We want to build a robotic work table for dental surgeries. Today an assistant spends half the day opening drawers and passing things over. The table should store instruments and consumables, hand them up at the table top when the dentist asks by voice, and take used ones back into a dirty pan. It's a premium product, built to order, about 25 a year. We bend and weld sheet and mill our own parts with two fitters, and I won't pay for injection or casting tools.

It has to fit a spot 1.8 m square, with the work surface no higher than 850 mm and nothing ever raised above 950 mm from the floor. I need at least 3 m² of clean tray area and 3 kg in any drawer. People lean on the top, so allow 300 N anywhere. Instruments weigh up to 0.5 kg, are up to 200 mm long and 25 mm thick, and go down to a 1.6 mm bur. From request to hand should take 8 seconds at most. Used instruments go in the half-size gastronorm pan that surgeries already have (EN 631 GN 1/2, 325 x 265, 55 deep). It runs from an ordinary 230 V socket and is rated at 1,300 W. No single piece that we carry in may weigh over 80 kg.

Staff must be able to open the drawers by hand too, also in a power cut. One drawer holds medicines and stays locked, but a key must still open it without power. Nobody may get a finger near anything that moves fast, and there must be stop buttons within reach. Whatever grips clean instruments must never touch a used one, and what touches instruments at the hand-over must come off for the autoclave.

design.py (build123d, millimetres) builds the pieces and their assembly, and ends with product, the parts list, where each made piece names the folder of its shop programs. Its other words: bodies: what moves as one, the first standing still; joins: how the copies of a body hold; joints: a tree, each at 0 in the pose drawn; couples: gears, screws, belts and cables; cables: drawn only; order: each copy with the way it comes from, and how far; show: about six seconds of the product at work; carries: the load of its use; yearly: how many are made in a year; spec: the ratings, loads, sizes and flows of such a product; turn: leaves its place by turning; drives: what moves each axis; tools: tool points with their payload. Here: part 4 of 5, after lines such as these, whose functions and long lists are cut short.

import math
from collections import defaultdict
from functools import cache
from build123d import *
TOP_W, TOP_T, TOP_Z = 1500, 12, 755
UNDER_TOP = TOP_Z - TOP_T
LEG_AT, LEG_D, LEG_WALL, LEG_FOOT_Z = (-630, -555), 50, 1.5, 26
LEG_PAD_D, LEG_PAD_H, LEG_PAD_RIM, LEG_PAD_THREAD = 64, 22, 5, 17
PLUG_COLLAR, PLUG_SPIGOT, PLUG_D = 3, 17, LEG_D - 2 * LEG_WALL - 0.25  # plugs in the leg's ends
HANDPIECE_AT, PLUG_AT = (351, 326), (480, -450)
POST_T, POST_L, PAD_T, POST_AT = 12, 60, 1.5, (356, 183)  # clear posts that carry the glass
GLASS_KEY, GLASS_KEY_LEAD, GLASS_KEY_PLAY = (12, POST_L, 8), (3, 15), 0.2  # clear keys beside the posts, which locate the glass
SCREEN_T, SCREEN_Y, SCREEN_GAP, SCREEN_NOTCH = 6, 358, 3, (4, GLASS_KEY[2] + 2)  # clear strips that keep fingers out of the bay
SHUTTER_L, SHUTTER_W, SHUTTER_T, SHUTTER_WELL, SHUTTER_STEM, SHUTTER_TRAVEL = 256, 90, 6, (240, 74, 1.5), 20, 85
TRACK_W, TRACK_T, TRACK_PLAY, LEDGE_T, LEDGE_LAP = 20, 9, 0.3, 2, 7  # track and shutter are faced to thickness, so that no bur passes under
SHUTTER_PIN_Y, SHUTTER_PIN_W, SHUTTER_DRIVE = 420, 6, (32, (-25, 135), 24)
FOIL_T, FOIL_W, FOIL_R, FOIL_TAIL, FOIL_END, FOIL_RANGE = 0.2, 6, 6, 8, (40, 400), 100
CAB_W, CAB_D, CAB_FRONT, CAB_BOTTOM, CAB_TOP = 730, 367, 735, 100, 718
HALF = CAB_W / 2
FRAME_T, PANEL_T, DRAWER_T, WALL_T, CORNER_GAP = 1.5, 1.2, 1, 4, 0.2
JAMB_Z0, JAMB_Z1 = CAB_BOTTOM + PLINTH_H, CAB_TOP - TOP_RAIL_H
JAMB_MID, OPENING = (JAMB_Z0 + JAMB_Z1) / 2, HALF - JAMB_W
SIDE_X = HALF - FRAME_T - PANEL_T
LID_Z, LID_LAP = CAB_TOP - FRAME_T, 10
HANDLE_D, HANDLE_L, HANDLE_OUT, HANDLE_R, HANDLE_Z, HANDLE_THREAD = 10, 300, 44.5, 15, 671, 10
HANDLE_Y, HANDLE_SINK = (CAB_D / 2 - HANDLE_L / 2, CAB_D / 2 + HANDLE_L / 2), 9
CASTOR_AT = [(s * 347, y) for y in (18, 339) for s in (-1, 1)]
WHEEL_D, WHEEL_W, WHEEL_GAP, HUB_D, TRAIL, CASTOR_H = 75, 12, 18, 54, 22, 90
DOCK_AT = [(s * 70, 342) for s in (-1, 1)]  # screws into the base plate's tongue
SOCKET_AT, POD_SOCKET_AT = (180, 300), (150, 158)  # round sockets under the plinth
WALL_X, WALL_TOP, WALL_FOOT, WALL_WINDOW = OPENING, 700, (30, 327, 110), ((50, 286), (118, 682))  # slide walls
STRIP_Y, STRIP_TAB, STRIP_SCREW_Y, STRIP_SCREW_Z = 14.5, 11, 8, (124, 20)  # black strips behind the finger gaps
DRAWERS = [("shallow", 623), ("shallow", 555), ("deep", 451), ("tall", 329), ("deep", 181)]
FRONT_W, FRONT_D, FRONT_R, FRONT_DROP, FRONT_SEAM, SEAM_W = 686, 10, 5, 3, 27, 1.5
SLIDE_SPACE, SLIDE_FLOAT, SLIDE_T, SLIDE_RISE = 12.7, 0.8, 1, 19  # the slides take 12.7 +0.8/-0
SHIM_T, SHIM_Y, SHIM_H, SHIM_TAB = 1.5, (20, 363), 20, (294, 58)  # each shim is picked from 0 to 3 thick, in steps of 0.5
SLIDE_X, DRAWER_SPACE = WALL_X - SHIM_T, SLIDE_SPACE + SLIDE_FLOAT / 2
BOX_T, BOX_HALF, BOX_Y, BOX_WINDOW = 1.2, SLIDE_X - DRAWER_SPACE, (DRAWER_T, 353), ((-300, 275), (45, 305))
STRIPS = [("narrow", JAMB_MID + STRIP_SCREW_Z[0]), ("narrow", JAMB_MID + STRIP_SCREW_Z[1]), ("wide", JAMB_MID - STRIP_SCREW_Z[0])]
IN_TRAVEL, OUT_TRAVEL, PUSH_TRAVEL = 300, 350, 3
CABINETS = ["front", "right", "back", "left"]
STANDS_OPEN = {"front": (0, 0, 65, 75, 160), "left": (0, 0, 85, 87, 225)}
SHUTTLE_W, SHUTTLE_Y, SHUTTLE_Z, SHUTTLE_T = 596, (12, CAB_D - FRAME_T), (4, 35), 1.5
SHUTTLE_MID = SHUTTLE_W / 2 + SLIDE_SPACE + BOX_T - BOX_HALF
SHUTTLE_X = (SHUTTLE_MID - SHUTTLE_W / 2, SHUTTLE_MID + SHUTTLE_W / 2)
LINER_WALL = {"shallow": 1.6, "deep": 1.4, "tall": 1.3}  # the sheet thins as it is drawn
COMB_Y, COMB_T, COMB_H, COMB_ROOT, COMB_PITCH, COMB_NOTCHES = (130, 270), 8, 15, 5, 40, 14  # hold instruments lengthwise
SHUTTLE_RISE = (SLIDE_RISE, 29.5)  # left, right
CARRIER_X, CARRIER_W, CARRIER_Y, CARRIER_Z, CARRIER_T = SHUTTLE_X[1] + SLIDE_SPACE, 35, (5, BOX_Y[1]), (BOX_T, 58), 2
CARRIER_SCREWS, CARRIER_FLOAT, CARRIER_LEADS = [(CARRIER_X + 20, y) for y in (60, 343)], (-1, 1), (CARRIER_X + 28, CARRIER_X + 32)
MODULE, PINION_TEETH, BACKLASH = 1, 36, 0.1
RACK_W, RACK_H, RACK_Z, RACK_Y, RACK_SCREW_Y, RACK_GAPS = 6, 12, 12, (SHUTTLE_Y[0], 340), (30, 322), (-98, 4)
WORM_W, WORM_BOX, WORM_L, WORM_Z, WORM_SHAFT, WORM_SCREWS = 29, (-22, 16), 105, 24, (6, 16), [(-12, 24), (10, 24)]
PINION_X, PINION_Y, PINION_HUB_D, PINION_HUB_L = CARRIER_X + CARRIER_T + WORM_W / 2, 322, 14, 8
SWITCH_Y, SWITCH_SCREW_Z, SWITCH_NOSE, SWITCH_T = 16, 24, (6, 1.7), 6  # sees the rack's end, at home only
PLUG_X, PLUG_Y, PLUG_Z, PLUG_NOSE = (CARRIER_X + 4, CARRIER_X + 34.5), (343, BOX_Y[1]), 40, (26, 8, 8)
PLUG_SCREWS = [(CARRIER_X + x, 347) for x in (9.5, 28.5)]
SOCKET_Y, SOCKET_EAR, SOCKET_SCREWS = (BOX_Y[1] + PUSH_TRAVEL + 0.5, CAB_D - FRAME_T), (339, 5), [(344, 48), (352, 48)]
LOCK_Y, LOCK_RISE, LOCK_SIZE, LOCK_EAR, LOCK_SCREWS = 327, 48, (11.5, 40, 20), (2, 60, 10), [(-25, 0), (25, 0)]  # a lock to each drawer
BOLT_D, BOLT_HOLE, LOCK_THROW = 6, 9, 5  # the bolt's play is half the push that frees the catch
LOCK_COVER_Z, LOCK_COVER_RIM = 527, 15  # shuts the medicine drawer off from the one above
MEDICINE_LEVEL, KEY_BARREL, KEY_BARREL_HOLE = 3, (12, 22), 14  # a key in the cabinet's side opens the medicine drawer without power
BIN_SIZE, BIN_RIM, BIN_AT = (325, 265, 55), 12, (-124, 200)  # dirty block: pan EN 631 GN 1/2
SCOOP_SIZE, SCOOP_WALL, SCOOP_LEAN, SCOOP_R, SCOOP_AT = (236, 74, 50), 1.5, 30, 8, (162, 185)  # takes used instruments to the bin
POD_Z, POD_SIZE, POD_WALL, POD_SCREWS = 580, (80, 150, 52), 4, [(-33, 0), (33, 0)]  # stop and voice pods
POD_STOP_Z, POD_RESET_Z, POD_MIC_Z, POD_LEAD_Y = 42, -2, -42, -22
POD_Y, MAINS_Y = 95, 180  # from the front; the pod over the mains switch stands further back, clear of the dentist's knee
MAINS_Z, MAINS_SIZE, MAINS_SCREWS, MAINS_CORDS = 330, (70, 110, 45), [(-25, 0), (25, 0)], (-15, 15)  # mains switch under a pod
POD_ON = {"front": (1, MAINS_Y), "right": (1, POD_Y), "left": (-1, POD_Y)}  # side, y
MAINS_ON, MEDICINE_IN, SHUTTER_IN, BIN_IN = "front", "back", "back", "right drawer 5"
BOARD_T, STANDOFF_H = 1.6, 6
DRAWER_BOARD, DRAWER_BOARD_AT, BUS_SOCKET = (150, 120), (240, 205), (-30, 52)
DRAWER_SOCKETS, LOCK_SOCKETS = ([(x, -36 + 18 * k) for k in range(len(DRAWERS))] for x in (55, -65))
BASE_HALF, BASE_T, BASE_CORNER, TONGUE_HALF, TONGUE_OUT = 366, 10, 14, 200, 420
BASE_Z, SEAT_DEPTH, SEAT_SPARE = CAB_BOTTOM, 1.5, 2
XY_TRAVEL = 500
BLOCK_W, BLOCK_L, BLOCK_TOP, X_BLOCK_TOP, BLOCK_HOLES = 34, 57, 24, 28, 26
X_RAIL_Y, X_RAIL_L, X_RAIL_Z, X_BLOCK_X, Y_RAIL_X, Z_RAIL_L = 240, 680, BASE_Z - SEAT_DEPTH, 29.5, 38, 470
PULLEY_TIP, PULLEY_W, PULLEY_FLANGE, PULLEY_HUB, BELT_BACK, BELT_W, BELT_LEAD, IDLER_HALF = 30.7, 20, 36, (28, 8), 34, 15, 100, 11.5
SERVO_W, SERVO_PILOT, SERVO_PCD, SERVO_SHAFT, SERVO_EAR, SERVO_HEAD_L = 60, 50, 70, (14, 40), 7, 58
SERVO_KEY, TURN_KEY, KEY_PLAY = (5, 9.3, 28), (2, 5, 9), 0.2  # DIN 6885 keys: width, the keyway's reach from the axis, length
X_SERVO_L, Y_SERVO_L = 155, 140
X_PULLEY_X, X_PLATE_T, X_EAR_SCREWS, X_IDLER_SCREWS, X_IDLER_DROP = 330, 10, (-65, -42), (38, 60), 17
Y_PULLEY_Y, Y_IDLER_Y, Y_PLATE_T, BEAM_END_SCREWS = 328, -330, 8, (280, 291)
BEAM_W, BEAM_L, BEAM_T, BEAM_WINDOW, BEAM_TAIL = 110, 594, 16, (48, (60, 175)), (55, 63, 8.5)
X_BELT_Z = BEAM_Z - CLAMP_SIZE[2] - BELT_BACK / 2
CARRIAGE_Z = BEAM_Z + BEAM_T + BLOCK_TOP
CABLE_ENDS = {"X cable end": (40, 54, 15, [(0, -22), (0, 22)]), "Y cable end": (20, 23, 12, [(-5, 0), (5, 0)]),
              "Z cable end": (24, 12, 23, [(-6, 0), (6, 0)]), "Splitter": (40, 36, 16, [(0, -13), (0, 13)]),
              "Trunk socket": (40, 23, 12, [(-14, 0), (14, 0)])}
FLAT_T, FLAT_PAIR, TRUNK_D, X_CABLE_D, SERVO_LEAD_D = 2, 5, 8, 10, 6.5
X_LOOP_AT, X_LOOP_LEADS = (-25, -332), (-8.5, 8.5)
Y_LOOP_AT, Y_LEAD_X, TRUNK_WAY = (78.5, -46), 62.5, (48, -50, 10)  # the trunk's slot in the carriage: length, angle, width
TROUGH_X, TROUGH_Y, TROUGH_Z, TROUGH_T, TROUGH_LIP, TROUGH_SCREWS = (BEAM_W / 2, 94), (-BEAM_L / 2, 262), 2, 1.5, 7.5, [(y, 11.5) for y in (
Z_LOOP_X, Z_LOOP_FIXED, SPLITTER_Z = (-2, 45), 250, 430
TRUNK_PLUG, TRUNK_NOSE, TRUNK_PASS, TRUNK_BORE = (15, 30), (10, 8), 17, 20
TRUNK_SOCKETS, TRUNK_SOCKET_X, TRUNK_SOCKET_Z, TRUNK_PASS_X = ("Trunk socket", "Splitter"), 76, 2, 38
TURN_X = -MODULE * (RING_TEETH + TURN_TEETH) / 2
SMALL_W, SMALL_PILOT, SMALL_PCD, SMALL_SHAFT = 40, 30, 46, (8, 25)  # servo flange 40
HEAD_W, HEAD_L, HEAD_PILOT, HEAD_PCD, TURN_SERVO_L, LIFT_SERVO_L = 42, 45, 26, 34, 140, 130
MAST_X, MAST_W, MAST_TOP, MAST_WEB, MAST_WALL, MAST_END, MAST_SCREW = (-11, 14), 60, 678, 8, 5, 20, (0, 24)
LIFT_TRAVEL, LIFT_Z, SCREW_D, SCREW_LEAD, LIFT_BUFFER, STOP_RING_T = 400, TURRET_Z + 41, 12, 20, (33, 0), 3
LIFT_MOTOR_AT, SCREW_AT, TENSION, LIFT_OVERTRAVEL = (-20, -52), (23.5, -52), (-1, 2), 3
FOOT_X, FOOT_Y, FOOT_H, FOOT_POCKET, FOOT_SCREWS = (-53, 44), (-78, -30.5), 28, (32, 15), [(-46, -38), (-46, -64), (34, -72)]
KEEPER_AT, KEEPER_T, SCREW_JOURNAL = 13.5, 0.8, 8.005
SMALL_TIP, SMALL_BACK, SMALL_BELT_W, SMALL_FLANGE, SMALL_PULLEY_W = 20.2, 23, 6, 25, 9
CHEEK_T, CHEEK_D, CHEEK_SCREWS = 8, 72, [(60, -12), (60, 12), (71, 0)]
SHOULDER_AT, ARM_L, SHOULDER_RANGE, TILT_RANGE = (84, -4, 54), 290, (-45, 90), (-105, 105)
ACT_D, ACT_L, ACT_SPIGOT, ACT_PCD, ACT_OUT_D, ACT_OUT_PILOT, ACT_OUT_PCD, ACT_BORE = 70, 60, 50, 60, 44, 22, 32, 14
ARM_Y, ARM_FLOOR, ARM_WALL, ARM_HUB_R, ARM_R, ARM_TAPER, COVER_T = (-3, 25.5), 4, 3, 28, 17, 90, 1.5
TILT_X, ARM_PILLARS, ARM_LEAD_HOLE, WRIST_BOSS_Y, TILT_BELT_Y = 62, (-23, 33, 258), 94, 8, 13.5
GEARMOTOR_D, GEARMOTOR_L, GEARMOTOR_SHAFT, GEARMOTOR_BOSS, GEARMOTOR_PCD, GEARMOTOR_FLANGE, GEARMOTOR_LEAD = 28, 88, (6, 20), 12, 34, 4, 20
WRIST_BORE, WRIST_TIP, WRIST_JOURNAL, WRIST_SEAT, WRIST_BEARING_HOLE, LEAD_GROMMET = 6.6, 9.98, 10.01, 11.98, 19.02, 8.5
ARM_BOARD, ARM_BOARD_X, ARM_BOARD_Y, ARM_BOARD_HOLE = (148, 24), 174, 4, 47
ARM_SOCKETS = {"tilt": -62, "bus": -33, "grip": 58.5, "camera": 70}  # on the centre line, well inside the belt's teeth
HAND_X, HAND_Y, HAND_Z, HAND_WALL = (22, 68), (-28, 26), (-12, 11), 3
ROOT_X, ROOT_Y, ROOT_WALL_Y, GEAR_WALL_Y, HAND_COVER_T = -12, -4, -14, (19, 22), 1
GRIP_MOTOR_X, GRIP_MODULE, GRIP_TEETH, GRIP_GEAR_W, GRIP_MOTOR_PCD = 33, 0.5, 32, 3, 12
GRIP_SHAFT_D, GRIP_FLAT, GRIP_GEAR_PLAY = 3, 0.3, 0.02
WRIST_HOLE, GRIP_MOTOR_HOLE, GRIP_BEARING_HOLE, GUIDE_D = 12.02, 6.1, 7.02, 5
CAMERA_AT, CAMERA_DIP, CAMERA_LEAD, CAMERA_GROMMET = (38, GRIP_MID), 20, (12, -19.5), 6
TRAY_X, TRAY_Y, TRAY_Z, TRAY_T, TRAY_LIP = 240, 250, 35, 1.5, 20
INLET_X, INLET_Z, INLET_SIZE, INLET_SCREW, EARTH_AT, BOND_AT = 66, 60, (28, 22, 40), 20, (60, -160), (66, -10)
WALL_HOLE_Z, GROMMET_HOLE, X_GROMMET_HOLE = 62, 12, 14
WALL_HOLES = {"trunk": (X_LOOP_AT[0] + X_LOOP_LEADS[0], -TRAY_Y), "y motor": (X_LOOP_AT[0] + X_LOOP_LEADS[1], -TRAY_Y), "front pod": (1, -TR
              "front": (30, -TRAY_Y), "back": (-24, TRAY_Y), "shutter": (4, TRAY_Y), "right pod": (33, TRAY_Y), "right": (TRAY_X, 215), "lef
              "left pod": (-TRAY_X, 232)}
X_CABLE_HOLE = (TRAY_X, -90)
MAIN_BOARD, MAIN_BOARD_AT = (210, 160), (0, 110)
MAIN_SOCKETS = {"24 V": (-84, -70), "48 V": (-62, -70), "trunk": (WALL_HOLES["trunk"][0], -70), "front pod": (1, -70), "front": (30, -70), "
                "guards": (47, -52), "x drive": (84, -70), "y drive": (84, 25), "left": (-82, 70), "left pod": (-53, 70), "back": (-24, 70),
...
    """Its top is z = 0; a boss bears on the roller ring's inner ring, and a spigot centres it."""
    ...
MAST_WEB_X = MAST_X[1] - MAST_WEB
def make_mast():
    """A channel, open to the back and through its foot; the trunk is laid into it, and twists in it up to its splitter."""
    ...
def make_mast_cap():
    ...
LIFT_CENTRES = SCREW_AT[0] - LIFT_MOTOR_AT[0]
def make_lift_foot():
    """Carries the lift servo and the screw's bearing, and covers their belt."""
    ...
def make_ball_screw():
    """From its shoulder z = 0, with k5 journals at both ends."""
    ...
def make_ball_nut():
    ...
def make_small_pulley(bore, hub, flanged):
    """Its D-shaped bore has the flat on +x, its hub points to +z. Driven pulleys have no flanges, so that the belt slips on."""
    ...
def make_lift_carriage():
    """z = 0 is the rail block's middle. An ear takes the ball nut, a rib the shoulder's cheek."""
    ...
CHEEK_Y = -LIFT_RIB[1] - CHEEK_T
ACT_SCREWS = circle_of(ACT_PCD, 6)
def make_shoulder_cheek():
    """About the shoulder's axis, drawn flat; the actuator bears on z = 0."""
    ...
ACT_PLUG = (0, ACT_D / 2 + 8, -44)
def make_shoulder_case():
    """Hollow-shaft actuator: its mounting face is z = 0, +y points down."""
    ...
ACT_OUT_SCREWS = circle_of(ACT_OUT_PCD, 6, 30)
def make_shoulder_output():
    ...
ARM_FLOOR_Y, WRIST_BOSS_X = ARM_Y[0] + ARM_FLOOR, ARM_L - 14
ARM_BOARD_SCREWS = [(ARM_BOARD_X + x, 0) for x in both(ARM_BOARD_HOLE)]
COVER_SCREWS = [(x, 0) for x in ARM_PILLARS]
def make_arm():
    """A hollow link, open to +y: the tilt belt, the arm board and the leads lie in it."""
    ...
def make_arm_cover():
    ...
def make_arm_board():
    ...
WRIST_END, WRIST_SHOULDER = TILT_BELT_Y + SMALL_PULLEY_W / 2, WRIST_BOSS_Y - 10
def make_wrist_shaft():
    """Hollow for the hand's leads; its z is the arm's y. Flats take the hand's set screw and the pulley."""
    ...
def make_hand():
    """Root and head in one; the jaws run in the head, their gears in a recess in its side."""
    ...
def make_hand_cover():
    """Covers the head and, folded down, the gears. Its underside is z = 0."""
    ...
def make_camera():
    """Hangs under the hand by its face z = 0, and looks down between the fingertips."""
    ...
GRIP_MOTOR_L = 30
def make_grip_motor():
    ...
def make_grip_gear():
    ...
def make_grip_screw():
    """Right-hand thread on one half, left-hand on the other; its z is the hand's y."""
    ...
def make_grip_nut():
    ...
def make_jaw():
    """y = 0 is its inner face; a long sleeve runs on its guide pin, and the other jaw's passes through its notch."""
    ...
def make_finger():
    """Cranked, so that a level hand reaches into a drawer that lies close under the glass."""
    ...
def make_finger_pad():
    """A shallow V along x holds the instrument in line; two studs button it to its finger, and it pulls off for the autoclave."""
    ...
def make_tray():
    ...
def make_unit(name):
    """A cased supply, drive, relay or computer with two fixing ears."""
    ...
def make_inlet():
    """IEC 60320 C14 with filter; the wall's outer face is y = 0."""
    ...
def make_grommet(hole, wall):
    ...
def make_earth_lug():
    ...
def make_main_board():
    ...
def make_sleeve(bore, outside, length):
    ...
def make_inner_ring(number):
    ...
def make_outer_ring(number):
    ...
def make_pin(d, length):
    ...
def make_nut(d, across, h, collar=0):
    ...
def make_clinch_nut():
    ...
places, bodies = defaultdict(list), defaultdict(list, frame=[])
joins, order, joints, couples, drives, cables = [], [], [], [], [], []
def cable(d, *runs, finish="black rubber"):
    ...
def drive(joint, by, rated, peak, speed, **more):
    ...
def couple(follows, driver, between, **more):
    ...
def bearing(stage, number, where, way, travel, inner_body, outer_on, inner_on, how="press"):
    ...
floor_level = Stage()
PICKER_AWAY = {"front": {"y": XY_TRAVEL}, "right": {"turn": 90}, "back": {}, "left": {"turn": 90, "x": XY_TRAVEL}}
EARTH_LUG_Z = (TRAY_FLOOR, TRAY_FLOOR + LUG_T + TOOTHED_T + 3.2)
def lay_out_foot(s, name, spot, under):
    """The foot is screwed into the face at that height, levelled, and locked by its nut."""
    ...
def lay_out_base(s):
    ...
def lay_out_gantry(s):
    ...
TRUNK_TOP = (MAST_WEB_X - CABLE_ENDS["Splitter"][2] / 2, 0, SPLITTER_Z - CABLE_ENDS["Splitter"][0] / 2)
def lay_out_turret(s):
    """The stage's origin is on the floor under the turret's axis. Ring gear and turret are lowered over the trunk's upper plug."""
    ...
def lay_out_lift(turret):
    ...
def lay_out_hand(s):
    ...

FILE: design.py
def lay_out_arm(lift):
    sx, sy, sz = SHOULDER_AT
    g = lift.aside("shoulder")
    cheek = g.at(at((sx, CHEEK_Y, sz), Y, X))
    cheek.fit("Shoulder cheek")
    by = [cheek.place("Shoulder case"), cheek.place("Shoulder output", body="arm")]
    cheek.bring(by, -Z)
    cheek.screws("Cap", 3, 12, on_z(CHEEK_T - COUNTERBORE[3][1], ACT_SCREWS), -Z)
    lift.bring([g.name], X, 90)
    lift.screws("Cap", 4, 20, on_y(CHEEK_Y, CHEEK_SCREWS), Y)
    lift.joint("shoulder", "hinge", "arm", (sx, CHEEK_Y, sz), -Y, SHOULDER_RANGE, after={"lift": 100, "y": XY_TRAVEL / 2, "tilt": TILT_RANGE[0]})
    drive("shoulder", by, 10, 28, 180, brake=True)

    arm = lift.at(Pos(*SHOULDER_AT), "arm")
    g = arm.aside("arm")
    link = g.fit("Arm")
    g.fit("Arm grommet", at((ARM_LEAD_HOLE, ARM_Y[0], 0), -Y), -Y, 10, snap=[link])
    rings = [bearing(g, "6800", at((ARM_L, y, 0), Y), Y, 30, "hand", link, [], "glue") for y in (WRIST_SHOULDER, WRIST_SHOULDER + 5)]
    shaft = g.fit("Wrist shaft", at((ARM_L, 0, 0), Y, -X), -Y, 40, "hand", press=rings)
    motor = g.at(at((TILT_X, ARM_Y[0], 0), Y, X))
    by = [motor.place("Tilt motor"), motor.place("Tilt motor shaft", body="tilt motor")]
    motor.bring(by, -Z)
    g.fit("Arm board", at((ARM_BOARD_X, ARM_BOARD_Y, 0), Y, X), Y)
    g.screws("Button", 2.5, 6, on_y(ARM_BOARD_Y + BOARD_T, ARM_BOARD_SCREWS), -Y)
    pulleys = [g.fit("Wrist pulley", at((ARM_L, TILT_BELT_Y, 0), -Y, -X), Y, body="hand", glue=[shaft]),
               g.fit("Tilt pulley", at((TILT_X, TILT_BELT_Y, 0), -Y, X), Y, body="tilt motor", glue=by[1:])]
    belt = g.belt("Tilt belt", at((TILT_X, TILT_BELT_Y, 0), Y, X))
    motor.screws("Button", 3, 8, [(x, y, ARM_FLOOR) for x, y, _ in GEARMOTOR_HOLES], -Z, 35)
    arm.bring([g.name], path=[(0, 3, 0), (ARM_L, 0, 0)])
    arm.screws("Cap", 3, 10, on_y(ARM_FLOOR_Y, ACT_OUT_SCREWS), -Y)
    hand = arm.at(Pos(ARM_L, 0, 0), "hand")
    lay_out_hand(hand)
    arm.fit("Arm cover", Pos(0, ARM_Y[1], 0), Y)
    arm.screws("Button", 3, 8, on_y(ARM_Y[1] + COVER_T, COVER_SCREWS), -Y)
    arm.joint("tilt", "hinge", "hand", (ARM_L, 0, 0), -Y, TILT_RANGE)
    arm.joint("tilt motor", "hinge", "tilt motor", (TILT_X, ARM_Y[0], 0), -Y)
    couple("tilt motor", "tilt", pulleys[::-1], belt=belt)
    drive("tilt", by, 1.1, 2.5, 240, brake=True)
    return arm, hand


# ---------------------------------------------------------------- cabinets
def turn_for(side):
    return Rot(0, 0, 90 - 90 * side)


def way_out(side):
    """Off a side wall, and out at the front."""
    return [(-60 * side, 0, 0), (0, -CAB_D - 50, 0)]


OUT_OF_PLINTH = [(0, 0, 110), (0, -CAB_D - 50, 0)]


def lay_out_shell(s, name):
    """Side panels and lid are spot-welded in their laps; bosses, posts, sill, walls, cover, rear panel and top frame are TIG-stitched."""
    plinth = s.fit("Pod plinth", Pos(0, 0, CAB_BOTTOM))
    s.fit_all("Castor boss", [Pos(*spot, CASTOR_H) for spot in CASTOR_AT], -Z, weld=[plinth])
    holed = {POD_ON[name][0]: "Mains side panel" if name == MAINS_ON else "Pod side panel"} if name in POD_ON else {}
    if name == MEDICINE_IN:
        holed[-1] = "Key side panel"
    sides = [s.fit(holed.get(side, "Side panel"), Pos(side * (SIDE_X + PANEL_T / 2), CAB_D / 2, 0), Z, 40, weld=[plinth]) for side in both(1)]
    posts = []
    for side, side_panel in zip(both(1), sides):
        g = s.aside(f"{name} post {len(posts) + 1}")
        posts.append(g.fit("Corner post", Pos(side * OPENING, 0, JAMB_MID) * Rot(0, 90 - 90 * side, 0)))
        nuts = [g.place("Clinch nut", at((side * (OPENING + FRAME_T), STRIP_SCREW_Y, z), X * side)) for _, z in STRIPS]
        g.bring(nuts, path=[(3 * side, 0, 0), (0, 30, 0)])
        s.bring([g.name], -Y)
        joins.extend([[nut, posts[-1], "press"] for nut in nuts] + [[posts[-1], other, "weld"] for other in (plinth, side_panel)])
    s.fit("Sill", Pos(0, 0, JAMB_Z0), -Y, weld=[plinth] + posts)
    rear = s.fit("Rear panel", Pos(0, CAB_D, 0), Y, 40, weld=[plinth] + sides)
    walls = [s.fit(f"Slide wall {hand}", Pos(side * WALL_X, 0, 0), Z, CAB_TOP - CAB_BOTTOM, weld=[plinth, post, rear])
             for side, hand, post in zip(both(1), ("left", "right"), posts)]
    if name == MEDICINE_IN:
        s.fit("Medicine cover", Pos(0, 0, LOCK_COVER_Z), Z, CAB_TOP - LOCK_COVER_Z, weld=walls)
    top = s.aside(f"{name} top")
    rim = top.fit("Top frame", Pos(0, 0, CAB_TOP))
    lid = top.fit("Shutter lid" if name == SHUTTER_IN else "Lid", Pos(0, 0, LID_Z), -Z, 40, weld=[rim])
    s.bring([top.name], Z, 40)
    joins.extend([rim, other, "weld"] for other in sides + posts + [rear])
    return plinth, rim, lid, dict(zip(both(1), sides))


def lay_out_castor(s, name, swivels):
    fork = name if swivels else s.body
    wheel = s.at(at(AXLE, X), f"{name} wheel")
    parts = [s.place("Castor stem"), s.place("Castor body", body=fork), wheel.place("Castor hub")]
    parts += [wheel.place("Castor tyre", Pos(0, 0, z)) for z in both((WHEEL_GAP + WHEEL_W) / 2)]
    if swivels:
        parts.append(s.place("Castor brake", Pos(AXLE), fork))
        s.joint(name, "hinge", fork, (0, 0, CASTOR_H - 10), Z)
    s.at(body=fork).joint(wheel.body, "hinge", wheel.body, AXLE, X)
    s.bring(parts, -Z, 20)


def down_to_pod_socket(side, y, z):
    return (side * LEAD_X, y, z), (side * LEAD_X, y, LEAD_Z), (*POD_SOCKET_AT, LEAD_Z), (*POD_SOCKET_AT, CAB_BOTTOM + 9)


def lay_out_pod(s, name, side_panels):
    (side, pod_y), depth = POD_ON[name], POD_SIZE[2]
    pod = s.at(Pos(side * (SIDE_X + PANEL_T), pod_y, POD_Z) * turn_for(side))
    pod.fit("Pod grommet", at((0, side * POD_LEAD_Y, POD_STOP_Z), X), X, 10, snap=[side_panels[side]])
    g = pod.aside(f"{name} pod")
    shell = g.fit("Pod")
    g.fit_all("Insert", [at(spot, -X) for spot in on_x(0, POD_SCREWS)], -X, 10, press=[shell])
    for button, z in (("Stop button", POD_STOP_Z), ("Reset button", POD_RESET_Z)):
        g.fit(button, at((depth, 0, z), X), X, 50)
        g.fit(f"{button} nut", at((depth - POD_WALL, 0, z), -X), -X, 60)
    g.fit("Microphones", at((depth - POD_WALL, 0, POD_MIC_Z), -X), -X, 60, glue=[shell])
    pod.bring([g.name], X)
    s.screws("Button", 3, 5, on_x(side * SIDE_X, [(pod_y + y, POD_Z + z) for y, z in POD_SCREWS]), X * side, path=way_out(side))
    under = POD_STOP_Z - 11
    cable(2.5, pod.run(2.5, (depth - POD_WALL - 5, 0, POD_MIC_Z), (13, 0, POD_MIC_Z), (13, 0, under)))
    cable(2.5, pod.run(2.5, (30, 0, POD_RESET_Z + 11), (30, 0, under)))
    inside, behind, y, z = side * (HALF + 23), side * (WALL_X + WALL_T), pod_y + POD_LEAD_Y, POD_Z + POD_STOP_Z
    cable(LEAD_D, s.run(LEAD_D, (inside, pod_y - 11, z), (inside, y, z), (behind, y, z), (behind, y, z - 23), *down_to_pod_socket(side, y, z - 53)))
    if name == MAINS_ON:
        box = s.at(Pos(SIDE_X + PANEL_T, MAINS_Y, MAINS_Z))
        box.fit("Mains switch", way=X)
        box.screws("Button", 3, 6, on_x(-PANEL_T, MAINS_SCREWS), X, path=way_out(1))


def lay_out_shutter_drive(s, lid):
    drive_at = s.at(at((*on_back_lid(0, SHUTTER_PIN_Y), LID_UNDER), Z, -X))
    by = [drive_at.place("Shutter drive"), drive_at.place("Shutter pin", body="shutter")]
    s.bring(by, path=[(0, 0, -70), (0, -CAB_D - 50, 0)])
    drive_at.screws("Button", 3, 6, on_z(PANEL_T, SHUTTER_DRIVE_SCREWS), -Z)
    foil = on_back_lid(*FOIL_END)
    s.fit("Pod grommet", Pos(*foil, LID_Z), Z, 10, snap=[lid])
    drive_at.joint("shutter", "slide", "shutter", (0, 0, -5), Y, (0, SHUTTER_TRAVEL))
    drive("shutter", by, 10, 20, 200)
    (w, (_, end), h), y, z = SHUTTER_DRIVE, POD_SOCKET_AT[1], LID_UNDER - 9
    cable(2.5, s.run(2.5, (*foil, UNDER_TOP - 3), (*foil, z), (-w / 2, foil[1], z)))
    cable(LEAD_D, s.run(LEAD_D, (*on_back_lid(0, SHUTTER_PIN_Y + end), z), (0, y, z), *down_to_pod_socket(1, y, z)))


def slide_place(x, rise, side):
    return Pos(x, 0, rise) * Rot(0, 90 - 90 * side, 0)


HANDS = {-1: "left", 1: "right"}


def time_middle(s, body, joint, x, z, way, span, members):
    """A slide's middle member, which its pinion keeps at half the travel."""
    s.joint(body, "slide", body, (x, CAB_D / 2, z), way, [end / 2 for end in span])
    couple(body, joint, members, ratio=0.5, unit=True)


def lay_out_slides(s, name, opened):
    """One level's shims, outer and middle slide members, socket and lock; the stage's z = 0 is the drawer's floor.
    The shims are picked in the powdered shell, to centre the box and leave each slide its side space."""
    slides = []
    for side, hand in HANDS.items():
        s.fit("Slide shim", Pos(side * (SLIDE_X + SHIM_T / 2), 0, 0), path=way_out(side))
        slide = s.at(slide_place(side * BOX_HALF, SLIDE_RISE, side))
        members = [slide.place("Slide outer"), slide.place("Slide middle", Pos(0, -opened / 2, 0), f"{name} {hand} slide")]
        s.bring(members, path=way_out(side))
        s.screws("Button", 4, 8, on_x(side * (SLIDE_X - SLIDE_T), WALL_SCREWS), X * side, path=way_out(side))
        if opened:
            s.steps[-1]["aside"] = {members[1]: s.way(Y * opened / 2)}
        slides.append(members)
    s.fit("Drawer socket", path=way_out(1))
    s.screws("Button", 3, 12, on_x(SLIDE_X - SOCKET_EAR[1], SOCKET_SCREWS), X, path=way_out(1))
    lock, bolt = s.at(Pos(-SLIDE_X, LOCK_Y, LOCK_RISE)), f"{name} bolt"
    unit = "Key lock" if name == f"{MEDICINE_IN} drawer {MEDICINE_LEVEL}" else "Lock"
    by = [lock.place(f"{unit} case"), lock.place(f"{unit} bolt", body=bolt)]
    lock.bring(by, path=way_out(-1))
    lock.screws("Button", 3, 8, on_x(LOCK_EAR[0], LOCK_SCREWS), -X, path=way_out(-1))
    lock.joint(bolt, "slide", bolt, (LOCK_SIZE[0] / 2, 0, 0), X, (0, LOCK_THROW), **({"after": {f"{name} out": -opened}} if opened else {}))
    drive(bolt, by, 5, 8, 100)
    return slides

def lay_out_shuttle(s, name, kind, after):
    """Shuttle and drive channel, put together aside."""
    shuttle, rotor, rise = s.at(body=f"{name} shuttle").aside(f"{name} shuttle"), f"{name} motor", SHUTTLE_RISE[1]
    pan, inners = shuttle.fit("Shuttle"), []
    shuttle.fit(f"Bay front {kind}", way=Y, weld=[pan])
    for x, z, side in zip(SHUTTLE_X, SHUTTLE_RISE, HANDS):
        inners.append(shuttle.fit("Shuttle slide inner", slide_place(x, z, side), X * side))
        shuttle.screws("Button", 4, 5, on_x(x - side * SHUTTLE_T, collars(z)), X * side)
    rack = shuttle.fit("Rack", at((SHUTTLE_X[1], 0, RACK_Z), -X, Z), X)
    shuttle.screws("Button", 3, 6, on_x(SHUTTLE_X[1] - SHUTTLE_T, RACK_SCREWS), X)

    motor = s.at(Pos(PINION_X, PINION_Y, WORM_Z)).aside(rotor)
    by = [motor.place("Drawer motor"), motor.place("Drawer motor shaft", at((0, 0, 0), -Z, X), rotor)]
    motor.bring(by)
    wheel = motor.at(Pos(0, 0, RACK_Z - RACK_W / 2 - WORM_Z), rotor)
    pinion = wheel.fit("Drawer pinion", way=-Z)
    wheel.screws("Set", 3, 4, [(WORM_SHAFT[0] / 2 - 0.5 + 4, 0, RACK_W + PINION_HUB_L / 2)], -X)

    g, web, right = s.aside(f"{name} drive"), CARRIER_X + CARRIER_T, slide_place(SHUTTLE_X[1], rise, 1)
    g.fit("Motor bracket")
    members = [g.place("Shuttle slide outer", right), g.place("Shuttle slide middle", right, f"{name} right shuttle slide")]
    g.bring(members, -X)
    g.screws("Button", 4, 5, on_x(CARRIER_X - SLIDE_T, collars(rise)), X, 20)
    g.fit("Drawer switch", Pos(web, SWITCH_Y, 0), X, 40)
    g.screws("Button", 3, 6, [(CARRIER_X, SWITCH_Y, SWITCH_SCREW_Z)], X)
    g.fit("Drawer plug", way=Y)
    g.screws("Button", 3, 6, on_z(CARRIER_Z[1], PLUG_SCREWS), -Z)
    g.bring([shuttle.name], Y, CAB_D)
    g.bring([motor.name], X, 40)
    g.screws("Button", 4, 8, on_x(CARRIER_X, WORM_SPOTS), X)

    s.joint(f"{name} in", "slide", shuttle.body, (SHUTTLE_X[1] + 3, CAB_D / 2, rise), Y, (0, IN_TRAVEL), after=after)
    motor.joint(rotor, "hinge", rotor, (0, 0, 0), Z)
    couple(rotor, f"{name} in", [pinion, rack], ratio=-360 / (RACK_PITCH * PINION_TEETH))
    drive(f"{name} in", by, 24, 60, 500, brake=True)
    (motor_x, switch_x), low, y, end, axis = CARRIER_LEADS, WORM_Z - 4.5, sum(PLUG_Y) / 2, PINION_Y - WORM_L, WORM_Z + WORM_W / 2
    cable(LEAD_D, s.run(LEAD_D, (PINION_X, end, axis), (PINION_X, end - 15, axis), (motor_x, end - 15, low), (motor_x, y, low), (motor_x, y, PLUG_Z)))
    cable(2.4, s.run(2.4, (web + SWITCH_T, SWITCH_Y, low), (switch_x, SWITCH_Y, low), (switch_x, y, low), (switch_x, y, PLUG_Z)))
    return g.name, pan, inners, members[1]


def lay_out_drawer(s, name, kind, floor, opened, slides, picker_away):
    """The slides' inner members are released, screwed to the box on the bench, and run back in with it."""
    frame, s = s.at(Pos(0, 0, floor)), s.at(Pos(0, -opened, floor), name)
    locked = {**({f"{name} out": -opened} if opened else {}), f"{name} bolt": LOCK_THROW}
    driven, pan, shuttle_inners, right_middle = lay_out_shuttle(s, name, kind, {**picker_away, **locked})
    g = s.aside(name)
    box = g.fit(f"Drawer box {kind}")
    g.fit(f"Drawer front {kind}", Pos(0, 0, -FRONT_DROP), -Y, weld=[box])  # spot-welded
    inners = [g.fit("Slide inner", slide_place(side * BOX_HALF, SLIDE_RISE, side), X * side) for side in HANDS]
    left = slide_place(SHUTTLE_X[0], SHUTTLE_RISE[0], -1)
    members = [g.place("Shuttle slide outer", left), g.place("Shuttle slide middle", left, f"{name} left shuttle slide")]
    g.bring(members, Z, 100)
    for side, length, under in ((-1, 6, BOX_T + SLIDE_T), (1, 5, BOX_T)):
        g.screws("Button", 4, length, on_x(side * (BOX_HALF - under), collars(SLIDE_RISE)), X * side, 20)
    g.bring([driven], Y, CAB_D)
    g.screws("Button", 3, 5, on_z(0, CARRIER_SCREWS), Z)
    inside = g.at(Pos(SHUTTLE_MID, 0, LINER_Z), f"{name} shuttle")
    liner = inside.fit(f"Liner {kind}", way=Z, travel=100, rests=[pan])
    if floor != DRAWERS[-1][1]:
        inside.fit_all("Comb", [Pos(0, y, LINER_WALL[kind]) for y in COMB_Y], Z, 100, glue=[liner])
    if name == BIN_IN:
        for piece, spot in (("Dirty bin", BIN_AT), ("Scoop", SCOOP_AT)):
            inside.fit(piece, Pos(*spot, LINER_WALL[kind]), Z, 100, rests=[liner])
    s.bring([g.name], -Y, CAB_D + 20)
    span = (-opened - PUSH_TRAVEL, OUT_TRAVEL - opened)
    frame.joint(f"{name} out", "slide", name, (BOX_HALF + 3, (CAB_D - opened) / 2, SLIDE_RISE), -Y, span, holds_by=[slides[1][0], inners[1]])
    for k, ((side, hand), middle) in enumerate(zip(HANDS.items(), (members[1], right_middle))):
        time_middle(frame, f"{name} {hand} slide", f"{name} out", side * (BOX_HALF + 8), SLIDE_RISE, -Y, span, [slides[k][1], inners[k]])
        time_middle(s, f"{name} {hand} shuttle slide", f"{name} in", SHUTTLE_X[k] + side * 8, SHUTTLE_RISE[k], Y, (0, IN_TRAVEL), [middle, shuttle_inners[k]])


LEAD_D, DRAWER_LEAD_D, LEAD_X, LEAD_Z, BUS_D = 3.5, 4.5, (WALL_X + WALL_T + SIDE_X) / 2, 133, 5
DRAWER_BOARD_TOP = CAB_BOTTOM + STANDOFF_H + BOARD_T


def on_drawer_board(socket, z=DRAWER_BOARD_TOP):
    return (DRAWER_BOARD_AT[0] + socket[0], DRAWER_BOARD_AT[1] + socket[1], z)


def down_to_drawer_board(side, x, z, socket):
    """Forward along a slide wall, through its window, and down behind it."""
    y = on_drawer_board(socket)[1]
    return (x, 283, z), (side * LEAD_X, 260, z), (side * LEAD_X, y, z), (side * LEAD_X, y, LEAD_Z), on_drawer_board(socket, LEAD_Z), on_drawer_board(socket)


def wire_cabinet(s):
    x, lock_x = SLIDE_X - SOCKET_EAR[1] / 2, 7 - SLIDE_X
    for (_, floor), socket, lock_socket in zip(DRAWERS, DRAWER_SOCKETS, LOCK_SOCKETS):
        z = floor + LOCK_RISE
        cable(DRAWER_LEAD_D, s.run(DRAWER_LEAD_D, (x, SOCKET_EAR[0], z), *down_to_drawer_board(1, x, z, socket)))
        cable(LEAD_D, s.run(LEAD_D, (lock_x, LOCK_Y - LOCK_SIZE[1] / 2, z), *down_to_drawer_board(-1, lock_x, z, lock_socket)))
    cable(BUS_D, s.run(BUS_D, (*SOCKET_AT, CAB_BOTTOM + 9), (*SOCKET_AT, LEAD_Z), on_drawer_board(BUS_SOCKET, LEAD_Z), on_drawer_board(BUS_SOCKET)))


def lay_out_cabinet(name):
    turn = CABINETS.index(name)
    s = floor_level.at(Rot(0, 0, 90 * turn) * Pos(0, -CAB_FRONT, 0))
    g = s.aside(f"{name} cabinet")
    plinth, rim, lid, side_panels = lay_out_shell(g, name)
    holes = board_holes(DRAWER_BOARD, DRAWER_BOARD_AT)
    g.fit_all("Standoff", [Pos(*spot, CAB_BOTTOM) for spot in holes], -Z, 10, press=[plinth])
    for k, (x, y) in enumerate(CASTOR_AT, 1):
        lay_out_castor(g.at(Pos(x, y, 0)), f"{name} castor {k}", y < CAB_D / 2)
    g.fit("Drawer board", Pos(*DRAWER_BOARD_AT, CAB_BOTTOM + STANDOFF_H), path=OUT_OF_PLINTH)
    g.screws("Button", 3, 6, on_z(DRAWER_BOARD_TOP, holes), -Z, path=OUT_OF_PLINTH)
    for socket, spot in (("Cabinet socket", SOCKET_AT), ("Pod socket", POD_SOCKET_AT)):
        g.fit(socket, Pos(*spot, CAB_BOTTOM), -Z)
        g.fit(f"{socket} nut", Pos(*spot, CAB_BOTTOM + FRAME_T), path=OUT_OF_PLINTH)
    for side in both(1):
        g.fit("Handle", Pos(side * (WALL_X + WALL_T), CAB_D / 2, HANDLE_Z) * turn_for(side), X * side)
        g.screws("Countersunk", 4, 10, on_x(side * WALL_X, [(y, HANDLE_Z) for y in HANDLE_Y]), X * side, path=way_out(side))
    if name in POD_ON:
        lay_out_pod(g, name, side_panels)
    if name == SHUTTER_IN:
        lay_out_shutter_drive(g, lid)
    levels = [(f"{name} drawer {k + 1}", *DRAWERS[k], STANDS_OPEN[name][k] if name in STANDS_OPEN else 0) for k in reversed(range(len(DRAWERS)))]
    slides = [lay_out_slides(g.at(Pos(0, 0, floor)), drawer, opened) for drawer, _, floor, opened in levels]
    for kind, z in STRIPS:
        g.fit(f"Shadow strip {kind}", Pos(0, 0, z), -Y)
        for side in both(1):
            g.screws("Button", 3, 5, [(side * (OPENING - DRAWER_T), STRIP_SCREW_Y, z)], X * side)
    posts = g.fit_all("Glass post", [Pos(x, POST_AT[1], CAB_TOP) for x in both(POST_AT[0])], Z, glue=[rim])
    g.fit("Finger screen", Pos(0, SCREEN_Y, CAB_TOP), Z, glue=[rim])
    pads = [g.fit("Glass pad", Pos(x, POST_AT[1], UNDER_TOP - PAD_T), Z, glue=[post]) for x, post in zip(both(POST_AT[0]), posts)]
    s.bring([g.name], -Y, CAB_D + 50)
    s.screws("Button", 6, 10, on_z(CAB_BOTTOM + FRAME_T, DOCK_AT), -Z, path=OUT_OF_PLINTH)
    for level, members in zip(levels, slides):
        lay_out_drawer(s, *level, members, PICKER_AWAY[name])
    wire_cabinet(s)
    return s, pads


def lay_out_top(s):
    g = s.aside("top")
    glass = g.fit("Glass top", Pos(0, 0, UNDER_TOP))
    g.fit("Slot liner", Pos(0, 0, UNDER_TOP), -Z, snap=[glass])
    g.fit("Presence foil", Pos(0, 0, UNDER_TOP), -Z, glue=[glass])
    track = g.fit("Shutter track", Pos(0, 0, UNDER_TOP), -Z, glue=[glass])
    ledge = g.fit("Shutter ledge", Pos(0, 0, UNDER_TOP - TRACK_T), -Z, glue=[track])
    slider = g.at(Pos(0, 0, UNDER_TOP - TRACK_T), "shutter").aside("shutter")
    shutter = slider.fit("Shutter")
    slider.fit("Drip mat", Pos(0, 0, SHUTTER_T - SHUTTER_WELL[2]), Z, rests=[shutter])
    g.bring([slider.name], Y, 200)
    g.fit("Leg pad", at((*LEG_AT, UNDER_TOP), -Z), -Z, glue=[glass])
    g.fit("Leg stud", Pos(*LEG_AT, UNDER_TOP - LEG_PAD_H + 14), -Z)
    leg = g.aside("leg")
    tube = leg.fit("Leg tube", Pos(*LEG_AT, LEG_FOOT_Z + PLUG_COLLAR))
    for z, way in ((LEG_FOOT_Z, Z), (UNDER_TOP - LEG_PAD_H, -Z)):
        leg.fit("Leg plug", at((*LEG_AT, z), way), -way, glue=[tube])
    lay_out_foot(leg, "leg foot", LEG_AT, LEG_FOOT_Z)
    g.bring([leg.name], -Z)
    s.bring([g.name], Z, 100)
    return glass


def key_top(s, pads, glass):
    """The keys stand beside the cabinet's way, so that it rolls out between them and opens the bay."""
    x = POST_AT[0] + POST_T / 2 + GLASS_KEY_PLAY
    keys = s.fit_all("Glass key", [Pos(side * x, POST_AT[1], UNDER_TOP) * turn_for(side) for side in both(1)], -Y, POST_AT[1] + POST_L)
    joins.extend([[glass, key, "glue"] for key in keys] + [[glass, pad, "rests"] for pad in pads])


lay_out_base(floor_level)
beam, carriage = lay_out_gantry(floor_level)
turret = lay_out_turret(carriage.at(Pos(0, 0, -CARRIAGE_Z)))
lift = lay_out_lift(turret)
arm, hand = lay_out_arm(lift)
cabinets = {name: lay_out_cabinet(name) for name in CABINETS[:-1]}
glass = lay_out_top(floor_level)
cabinets[CABINETS[-1]] = lay_out_cabinet(CABINETS[-1])  # rolls in under the glass, as it does after service
for stage, pads in cabinets.values():
    key_top(stage, pads, glass)
floor_level.fit("Handpiece", at((*HANDPIECE_AT, TOP_Z + 10), X), Z, rests=[glass])
floor_level.fit("Cord connector", Pos(INLET_X, -TRAY_Y, INLET_Z), -Y, press=["Inlet-1"])
floor_level.fit("Mains plug", at((*PLUG_AT, 18), X), X)


# ---------------------------------------------------------------- cables
MAIN_BOARD_TOP = TRAY_Z + STANDOFF_H + BOARD_T


def from_main_board(socket, z=WALL_HOLE_Z):
    x, y = (a + b for a, b in zip(MAIN_BOARD_AT, MAIN_SOCKETS[socket]))
    return (x, y, MAIN_BOARD_TOP), (x, y, z)


def wire_mains(s):
    x, z = SIDE_X + PANEL_T + MAINS_SIZE[2] / 2, MAINS_Z - MAINS_SIZE[1] / 2 - 15
    link_y, supply_y = (MAINS_Y - CAB_FRONT + y for y in MAINS_CORDS)
    cable(7, s.run(7, (x, supply_y, z), (x, supply_y, 4), (400, PLUG_AT[1], 4), (PLUG_AT[0] - 30, PLUG_AT[1], 18), (*PLUG_AT, 18)))
    cable(7, s.run(7, (INLET_X, -TRAY_Y - 50, INLET_Z), (INLET_X, -330, INLET_Z), (INLET_X + 20, -400, 4), (120, -520, 4), (250, -560, 4), (330, -640, 4),
                   (x, link_y, 4), (x, link_y, z)))
    back, z = INLET_SIZE[2] - TRAY_Y, 52
    cable(5, s.run(5, (INLET_X - 12, back, z), (INLET_X - 12, -188, z), (-47, -188, z)))
    cable(5, s.run(5, (INLET_X + 12, back, z), (INLET_X + 12, -95, z), (-77, -95, z)))
    (x, y), (low, high), bond_z = EARTH_AT, (z + 2 for z in EARTH_LUG_Z), BASE_Z - BASE_T - TOOTHED_T - 2
    for way in ([(INLET_X, back, z), (INLET_X, back + 6, z), (x, y - 22, low), (x, y - 16, low)],
                [(x, y + 16, high), (x, -80, high), (BOND_AT[0], -50, bond_z), (BOND_AT[0], BOND_AT[1] - 16, bond_z)]):
        cable(3, s.run(3, *way), finish="#6fae2a plastic")


def wire_tray(s):
    level = lambda *spots: on_z(WALL_HOLE_Z, spots)
    socket_x = {name: MAIN_BOARD_AT[0] + x for name, (x, _) in MAIN_SOCKETS.items()}
    cable(TRUNK_D, s.run(TRUNK_D, *from_main_board("48 V", 69), (socket_x["48 V"], -118, 69)))
    cable(BUS_D, s.run(BUS_D, *from_main_board("24 V"), *level((socket_x["24 V"], -30))))
    cable(BUS_D, s.run(BUS_D, *from_main_board("relay"), *level((socket_x["relay"], -120), (90, -150)), (117, -150, 52)))
    cable(BUS_D, s.run(BUS_D, *from_main_board("guards", 69), (socket_x["guards"], -130, 69), (90, -185, 60), (117, -185, 52)))
    cable(BUS_D, s.run(BUS_D, *from_main_board("x drive"), *level((socket_x["x drive"], -50), (117, -50))))
    cable(BUS_D, s.run(BUS_D, *from_main_board("y drive"), *level((117, MAIN_BOARD_AT[1] + MAIN_SOCKETS["y drive"][1]))))
    cable(BUS_D, s.run(BUS_D, *from_main_board("computer"), *level((-117, MAIN_BOARD_AT[1] + MAIN_SOCKETS["computer"][1]))))
    for name, (stage, _) in cabinets.items():
        x, y, z = stage.spot((*SOCKET_AT, CAB_BOTTOM - 16))
        own, (_, hole_y) = socket_x[name], WALL_HOLES[name]
        way = {"front": [(own, y)], "right": [(own, hole_y), (300, hole_y)], "back": [(own, 300)], "left": [(own, hole_y), (x, hole_y)]}[name]
        cable(BUS_D, s.run(BUS_D, *from_main_board(name), *level(*way, (x, y)), (x, y, z)))
    for name, socket in [(name, f"{name} pod") for name in POD_ON] + [(SHUTTER_IN, "shutter")]:
        x, y, z = cabinets[name][0].spot((*POD_SOCKET_AT, CAB_BOTTOM - 16))
        own, (_, hole_y) = socket_x[socket], WALL_HOLES[socket]
        way = {"front": [(own, y)], "right": [(own, 275), (x, 275)], "back": [(own, 330)], "left": [(own, hole_y), (x, hole_y)]}[name]
        cable(BUS_D, s.run(BUS_D, *from_main_board(socket), *level(*way, (x, y)), (x, y, z)))
    x, y, z = X_PULLEY_X + X_SERVO_PLUG[0], X_CABLE_HOLE[1], X_BELT_Z - X_SERVO_PLUG[1]
    cable(X_CABLE_D, s.run(X_CABLE_D, *level((227, y), (254, y)), (x - 12, y, z), (x, y, z)))


def wire_picker(s):
    d, lead = TRUNK_D, SERVO_LEAD_D
    (trunk_x, _), (motor_x, _), (loop_x, loop_y) = WALL_HOLES["trunk"], WALL_HOLES["y motor"], X_LOOP_AT
    up_to_plate = lambda x: [(x, -200, WALL_HOLE_Z), (x, loop_y, WALL_HOLE_Z), (x, loop_y, BASE_Z)]
    cable(d, s.run(d, *from_main_board("trunk", 69), (trunk_x, -120, 69), *up_to_plate(trunk_x)))
    cable(lead, s.run(lead, (150, 69, 52), (150, 20, 52), (motor_x, 20, 52), (motor_x, -20, 52), (motor_x, -70, WALL_HOLE_Z), *up_to_plate(motor_x)[1:]))
    face, high = loop_x + CABLE_ENDS["X cable end"][0] / 2, BEAM_TAIL[2] + 10.5
    for y in (loop_y + middle + offset for middle in both(2 * FLAT_PAIR) for offset in both(FLAT_PAIR)):
        cable(FLAT_T, s.run(FLAT_T, (face, y, BASE_Z + 3), (face + 5, y, BASE_Z + 3)), beam.run(FLAT_T, (face + 5, y, BEAM_TAIL[2] + 2), (face, y, BEAM_TAIL[2] + 2)))
    (x, y), half, z = Y_LOOP_AT, CABLE_ENDS["Y cable end"][0] / 2, BEAM_T / 2
    cable(lead, beam.run(lead, (face, loop_y, high), (Y_LEAD_X, loop_y, high), (Y_LEAD_X, -290, high), (Y_LEAD_X, -230, z), (Y_LEAD_X, Y_PULLEY_Y - Y_SERVO_PLUG[0], z)))
    cable(d, beam.run(d, (face, loop_y - 13, high), (x, loop_y - 13, high), (x, -290, high), (x, -230, z + 1), (x, y - half, z + 1)))
    low, moving = TROUGH_Z + TROUGH_T + 1.5, TRUNK_SOCKET_AT[1] + CABLE_ENDS["Trunk socket"][0] / 2
    for u in (x + offset for offset in both(FLAT_PAIR)):
        cable(FLAT_T, beam.run(FLAT_T, (u, y + half, low), (u, y + half + 5, low)), carriage.run(FLAT_T, (u, moving + 5, -1.5), (u, moving, -1.5)))
    x, y, z = Vector(TRUNK_TOP) - Z * TRUNK_PLUG[1]
    cable(d, carriage.run(d, (TRUNK_SOCKET_X - TRUNK_PLUG[1], TRUNK_KNEE[1], TRUNK_SOCKET_Z), (*TRUNK_KNEE, d / 2), (0, 0, d / 2), (0, 0, 30)),
          turret.run(d, (x, y, z - 20), (x, y, z)))

    back, (mx, my), side_y = MAST_WEB_X - CABLE_ENDS["Splitter"][2], LIFT_MOTOR_AT, MAST_W / 2 + CABLE_ENDS["Z cable end"][2] / 2
    (fixed_x, moving_x), half, z = Z_LOOP_X, CABLE_ENDS["Z cable end"][0] / 2, SPLITTER_Z
    cable(lead, turret.run(lead, (back, 0, z + 10), (TURN_X, 0, z + 10), (TURN_X, 0, TURN_SERVO_L + 8)))
    cable(lead, turret.run(lead, (back, -6, z - 10), (-40, -6, z - 10), (-40, my, z - 70), (mx, my, z - 130), (mx, my, FOOT_H + LIFT_SERVO_L + 8)))
    cable(lead, turret.run(lead, (back, 6, z - 10), (-40, 6, z - 10), (-40, side_y, z - 55), (fixed_x, side_y, z - 105), (fixed_x, side_y, Z_LOOP_FIXED + half)))
    for y in (side_y + offset for offset in both(FLAT_PAIR)):
        cable(FLAT_T, turret.run(FLAT_T, (fixed_x, y, Z_LOOP_FIXED - half), (fixed_x, y, Z_LOOP_FIXED - half - 5)),
              lift.run(FLAT_T, (moving_x, y, -half - 5), (moving_x, y, -half)))
    (sx, _, sz), face = SHOULDER_AT, moving_x + CABLE_ENDS["Z cable end"][1] / 2
    plug_y, back_y = CHEEK_Y + ACT_PLUG[2], CHEEK_Y - ACT_L - 13
    cable(lead, lift.run(lead, (face, side_y - 4, -6), (sx, side_y - 4, -12), (sx, plug_y, -12), (sx, plug_y, sz - ACT_PLUG[1])))

    board_y, socket_x = ARM_BOARD_Y + BOARD_T, {name: ARM_BOARD_X + x for name, x in ARM_SOCKETS.items()}
    cable(LEAD_D, lift.run(LEAD_D, (face, side_y + 5, -6), (sx + 8, side_y + 5, -12), (sx + 8, back_y, -12), (sx, back_y, sz), (sx, back_y + 23, sz)),
          arm.run(LEAD_D, (0, -10, 0), (0, 21.5, 0), (36, 21.5, 7.5), (112, 21.5, 7.5), (socket_x["bus"], 21.5, 0), (socket_x["bus"], board_y, 0)))
    x, y = TILT_X + GEARMOTOR_PLUG[0], ARM_Y[0] + GEARMOTOR_PLUG[2]
    cable(LEAD_D, arm.run(LEAD_D, (x, y, 0), (x, -45, 0), (ARM_LEAD_HOLE, -22, 0), (ARM_LEAD_HOLE, 19, 0), (socket_x["tilt"], 19, 0), (socket_x["tilt"], board_y, 0)))
    x, y, z = CAMERA_AT[0] - 8, CAMERA_AT[1] - 5, HAND_Z[0] - 6
    leads = (("grip", 2.5, 1.3, [(GRIP_MOTOR_X, GEAR_WALL_Y[0] - GRIP_MOTOR_L, 0), (GRIP_MOTOR_X, -22, 0), (0, -22, 1.3)]),
             ("camera", 1.5, -1.6, [(x, y, z), (x - 8, y, z), (*CAMERA_LEAD, z), (*CAMERA_LEAD, -4), (0, CAMERA_LEAD[1], -1.6)]))
    for name, d, z, way in leads:
        side = math.copysign(7, z)
        cable(d, hand.run(d, *way, (0, -10, z)),
              arm.run(d, (ARM_L, 12, z), (ARM_L, 24, z), (ARM_PILLARS[2] + 4, 24, side), (ARM_PILLARS[2] - 10, 24, side), (socket_x[name], 24, z), (socket_x[name], board_y, z)))


wire_mains(floor_level)
wire_tray(floor_level)
wire_picker(floor_level)


def copies(piece, shape):
    return [Compound.cast(shape.wrapped.Moved(place.wrapped)) for place in places[piece]]


if __name__ == "__main__":
    assembly = Compound(children=[
        *copies("Base plate", make_base_plate()),  # Base plate
        *copies("Levelling foot", make_levelling_foot()),  # Levelling foot
        *copies("Foot nut", make_nut(10, 16, THIN_NUT_H)),  # Foot nut
        *copies("Toothed washer", make_sleeve(4.3, 8, TOOTHED_T)),  # Toothed washer
        *copies("Earth lug", make_earth_lug()),  # Earth lug
        *copies("X rail", make_rail(X_RAIL_L)),  # X rail
        *copies("Rail block", make_rail_block(BLOCK_TOP)),  # Rail block
        *copies("Tall rail block", make_rail_block(X_BLOCK_TOP)),  # Tall rail block
        *copies("End stop", make_end_stop()),  # End stop
        *copies("Stop buffer", make_stop_buffer()),  # Stop buffer
        *copies("Striker", make_striker()),  # Striker
        *copies("Dock shim", make_sleeve(6.2, 12, SEAT_DEPTH)),  # Dock shim
        *copies("X cable end", make_cable_end("X cable end")),  # X cable end
        *copies("Y cable end", make_cable_end("Y cable end")),  # Y cable end
        *copies("Z cable end", make_cable_end("Z cable end")),  # Z cable end
        *copies("Splitter", make_splitter()),  # Splitter
        *copies("Trunk socket", make_trunk_socket()),  # Trunk socket
        *copies("Trunk plug", make_trunk_plug()),  # Trunk plug
        *copies("Cable trough", make_cable_trough()),  # Cable trough
        *copies("Tray", make_tray()),  # Tray
        *copies("Hatch", make_hatch()),  # Hatch
        *copies("Hatch gasket", make_hatch_gasket()),  # Hatch gasket
        *copies("Standoff", make_sleeve(3, CLINCH_HOLE, STANDOFF_H)),  # Standoff
        *copies("Earth stud", make_pin(4, 12)),  # Earth stud
        *copies("Clinch nut", make_clinch_nut()),  # Clinch nut
        *copies("Earth nut", make_nut(4, 7, 3.2)),  # Earth nut
        *copies("Grommet", make_grommet(GROMMET_HOLE, TRAY_T)),  # Grommet
        *copies("Servo grommet", make_grommet(X_GROMMET_HOLE, TRAY_T)),  # Servo grommet
        *copies("Inlet", make_inlet()),  # Inlet
        *copies("Controller board", make_main_board()),  # Controller board
        *copies("Supply 48 V", make_unit("Supply 48 V")),  # Supply 48 V
        *copies("Supply 24 V", make_unit("Supply 24 V")),  # Supply 24 V

        *copies("Servo drive", make_unit("Servo drive")),  # Servo drive
        *copies("Safety relay", make_unit("Safety relay")),  # Safety relay
        *copies("Computer", make_unit("Computer")),  # Computer
        *copies("X motor plate", make_x_motor_plate()),  # X motor plate
        *copies("X servo", make_servo(X_SERVO_L, X_SERVO_PLUG, 14)),  # X servo
        *copies("X servo shaft", make_keyed_shaft(SERVO_SHAFT, SERVO_KEY, 19)),  # X servo shaft
        *copies("Drive pulley", make_drive_pulley()),  # Drive pulley
        *copies("X idler plate", make_x_idler_plate()),  # X idler plate
        *copies("Idler wheel", make_idler_wheel()),  # Idler wheel
        *copies("Idler sleeve", make_idler_sleeve()),  # Idler sleeve
        *copies("Axle washer", make_sleeve(6.4, 12, 1.6)),  # Axle washer
        *copies("Axle nut", make_nut(6, 10, 5.2, 1.8)),  # Axle nut
        *copies("X belt", make_belt(2 * X_PULLEY_X, PULLEY_TIP, BELT_BACK, BELT_W)),  # X belt
        *copies("Belt guard", make_belt_guard()),  # Belt guard
        *copies("Clamp jaw", make_clamp_jaw()),  # Clamp jaw
        *copies("Clamp block", make_clamp_block()),  # Clamp block
        *copies("Beam", make_beam()),  # Beam
        *copies("Y rail", make_rail(BEAM_L)),  # Y rail
        *copies("Y motor plate", make_y_motor_plate()),  # Y motor plate
        *copies("Y servo", make_servo(Y_SERVO_L, Y_SERVO_PLUG, 12)),  # Y servo
        *copies("Y servo shaft", make_keyed_shaft(SERVO_SHAFT, SERVO_KEY, 19)),  # Y servo shaft
        *copies("Y idler plate", make_y_idler_plate()),  # Y idler plate
        *copies("Plate washer", make_sleeve(5.3, 10, 1)),  # Plate washer
        *copies("Y belt", make_belt(Y_PULLEY_Y - Y_IDLER_Y, PULLEY_TIP, BELT_BACK, BELT_W)),  # Y belt
        *copies("Carriage", make_carriage()),  # Carriage
        *copies("Ring gear", make_ring_gear()),  # Ring gear
        *copies("Turret plate", make_turret_plate()),  # Turret plate
        *copies("Mast", make_mast()),  # Mast
        *copies("Turn servo", make_turn_servo()),  # Turn servo
        *copies("Turn servo shaft", make_keyed_shaft(SMALL_SHAFT, TURN_KEY, 15)),  # Turn servo shaft
        *copies("Turn pinion", make_turn_pinion()),  # Turn pinion
        *copies("Roller ring inner", make_roller_ring_inner()),  # Roller ring inner
        *copies("Roller ring outer", make_roller_ring_outer()),  # Roller ring outer
        *copies("Z rail", make_rail(Z_RAIL_L)),  # Z rail
        *copies("Buffer", make_buffer()),  # Buffer
        *copies("Lift foot", make_lift_foot()),  # Lift foot
        *copies("Bearing 608 outer ring", make_outer_ring("608")),  # Bearing 608 outer ring
        *copies("Bearing 608 inner ring", make_inner_ring("608")),  # Bearing 608 inner ring
        *copies("Keeper", make_sleeve(2.7, 8, KEEPER_T)),  # Keeper
        *copies("Ball screw", make_ball_screw()),  # Ball screw
        *copies("Ball nut", make_ball_nut()),  # Ball nut
        *copies("Lift carriage", make_lift_carriage()),  # Lift carriage
        *copies("Lift servo", make_lift_servo()),  # Lift servo
        *copies("Lift servo shaft", make_shaft(*SMALL_SHAFT, 19)),  # Lift servo shaft
        *copies("Lift pulley", make_small_pulley(SMALL_SHAFT[0], 9, True)),  # Lift pulley
        *copies("Screw pulley", make_small_pulley(SMALL_SHAFT[0], 9, False)),  # Screw pulley
        *copies("Lift belt", make_belt(LIFT_CENTRES, SMALL_TIP, SMALL_BACK, SMALL_BELT_W)),  # Lift belt
        *copies("Mast cap", make_mast_cap()),  # Mast cap
        *copies("Stop ring", make_sleeve(14, 24, STOP_RING_T)),  # Stop ring
        *copies("Bearing 688 outer ring", make_outer_ring("688")),  # Bearing 688 outer ring
        *copies("Bearing 688 inner ring", make_inner_ring("688")),  # Bearing 688 inner ring
        *copies("Shoulder cheek", make_shoulder_cheek()),  # Shoulder cheek
        *copies("Shoulder case", make_shoulder_case()),  # Shoulder case
        *copies("Shoulder output", make_shoulder_output()),  # Shoulder output
        *copies("Arm", make_arm()),  # Arm
        *copies("Arm grommet", make_grommet(LEAD_GROMMET, ARM_FLOOR)),  # Arm grommet
        *copies("Bearing 6800 outer ring", make_outer_ring("6800")),  # Bearing 6800 outer ring
        *copies("Bearing 6800 inner ring", make_inner_ring("6800")),  # Bearing 6800 inner ring
        *copies("Wrist shaft", make_wrist_shaft()),  # Wrist shaft
        *copies("Tilt motor", make_gear_motor()),  # Tilt motor
        *copies("Tilt motor shaft", make_shaft(*GEARMOTOR_SHAFT, 9.5)),  # Tilt motor shaft
        *copies("Arm board", make_arm_board()),  # Arm board
        *copies("Wrist pulley", make_small_pulley(10, 1, False)),  # Wrist pulley
        *copies("Tilt pulley", make_small_pulley(GEARMOTOR_SHAFT[0], 4, True)),  # Tilt pulley
        *copies("Tilt belt", make_belt(ARM_L - TILT_X, SMALL_TIP, SMALL_BACK, SMALL_BELT_W)),  # Tilt belt
        *copies("Hand", make_hand()),  # Hand
        *copies("Hand grommet", make_grommet(CAMERA_GROMMET, 2)),  # Hand grommet
        *copies("Grip motor", make_grip_motor()),  # Grip motor
        *copies("Grip motor shaft", make_shaft(GRIP_SHAFT_D, 6.5, 6, GRIP_FLAT)),  # Grip motor shaft
        *copies("Jaw", make_jaw()),  # Jaw
        *copies("Guide pin", make_pin(GUIDE_D, 50)),  # Guide pin
        *copies("Grip screw", make_grip_screw()),  # Grip screw
        *copies("Grip nut", make_grip_nut()),  # Grip nut
        *copies("Bearing 683 outer ring", make_outer_ring("683")),  # Bearing 683 outer ring
        *copies("Bearing 683 inner ring", make_inner_ring("683")),  # Bearing 683 inner ring
        *copies("Grip gear", make_grip_gear()),  # Grip gear
        *copies("Finger", make_finger()),  # Finger
        *copies("Finger pad", make_finger_pad()),  # Finger pad
        *copies("Hand cover", make_hand_cover()),  # Hand cover
        *copies("Camera", make_camera()),  # Camera
        *copies("Arm cover", make_arm_cover()),  # Arm cover
        *copies("Pod plinth", make_pod_plinth()),  # Pod plinth
        *copies("Castor boss", make_castor_boss()),  # Castor boss
        *copies("Side panel", make_side_panel()),  # Side panel
        *copies("Pod side panel", make_pod_side_panel()),  # Pod side panel
        *copies("Mains side panel", make_mains_side_panel()),  # Mains side panel
        *copies("Key side panel", make_key_side_panel()),  # Key side panel
        *copies("Corner post", make_corner_post()),  # Corner post
        *copies("Sill", make_sill()),  # Sill
        *copies("Rear panel", make_rear_panel()),  # Rear panel
        *copies("Slide wall left", make_slide_wall("left")),  # Slide wall left
        *copies("Slide wall right", make_slide_wall("right")),  # Slide wall right
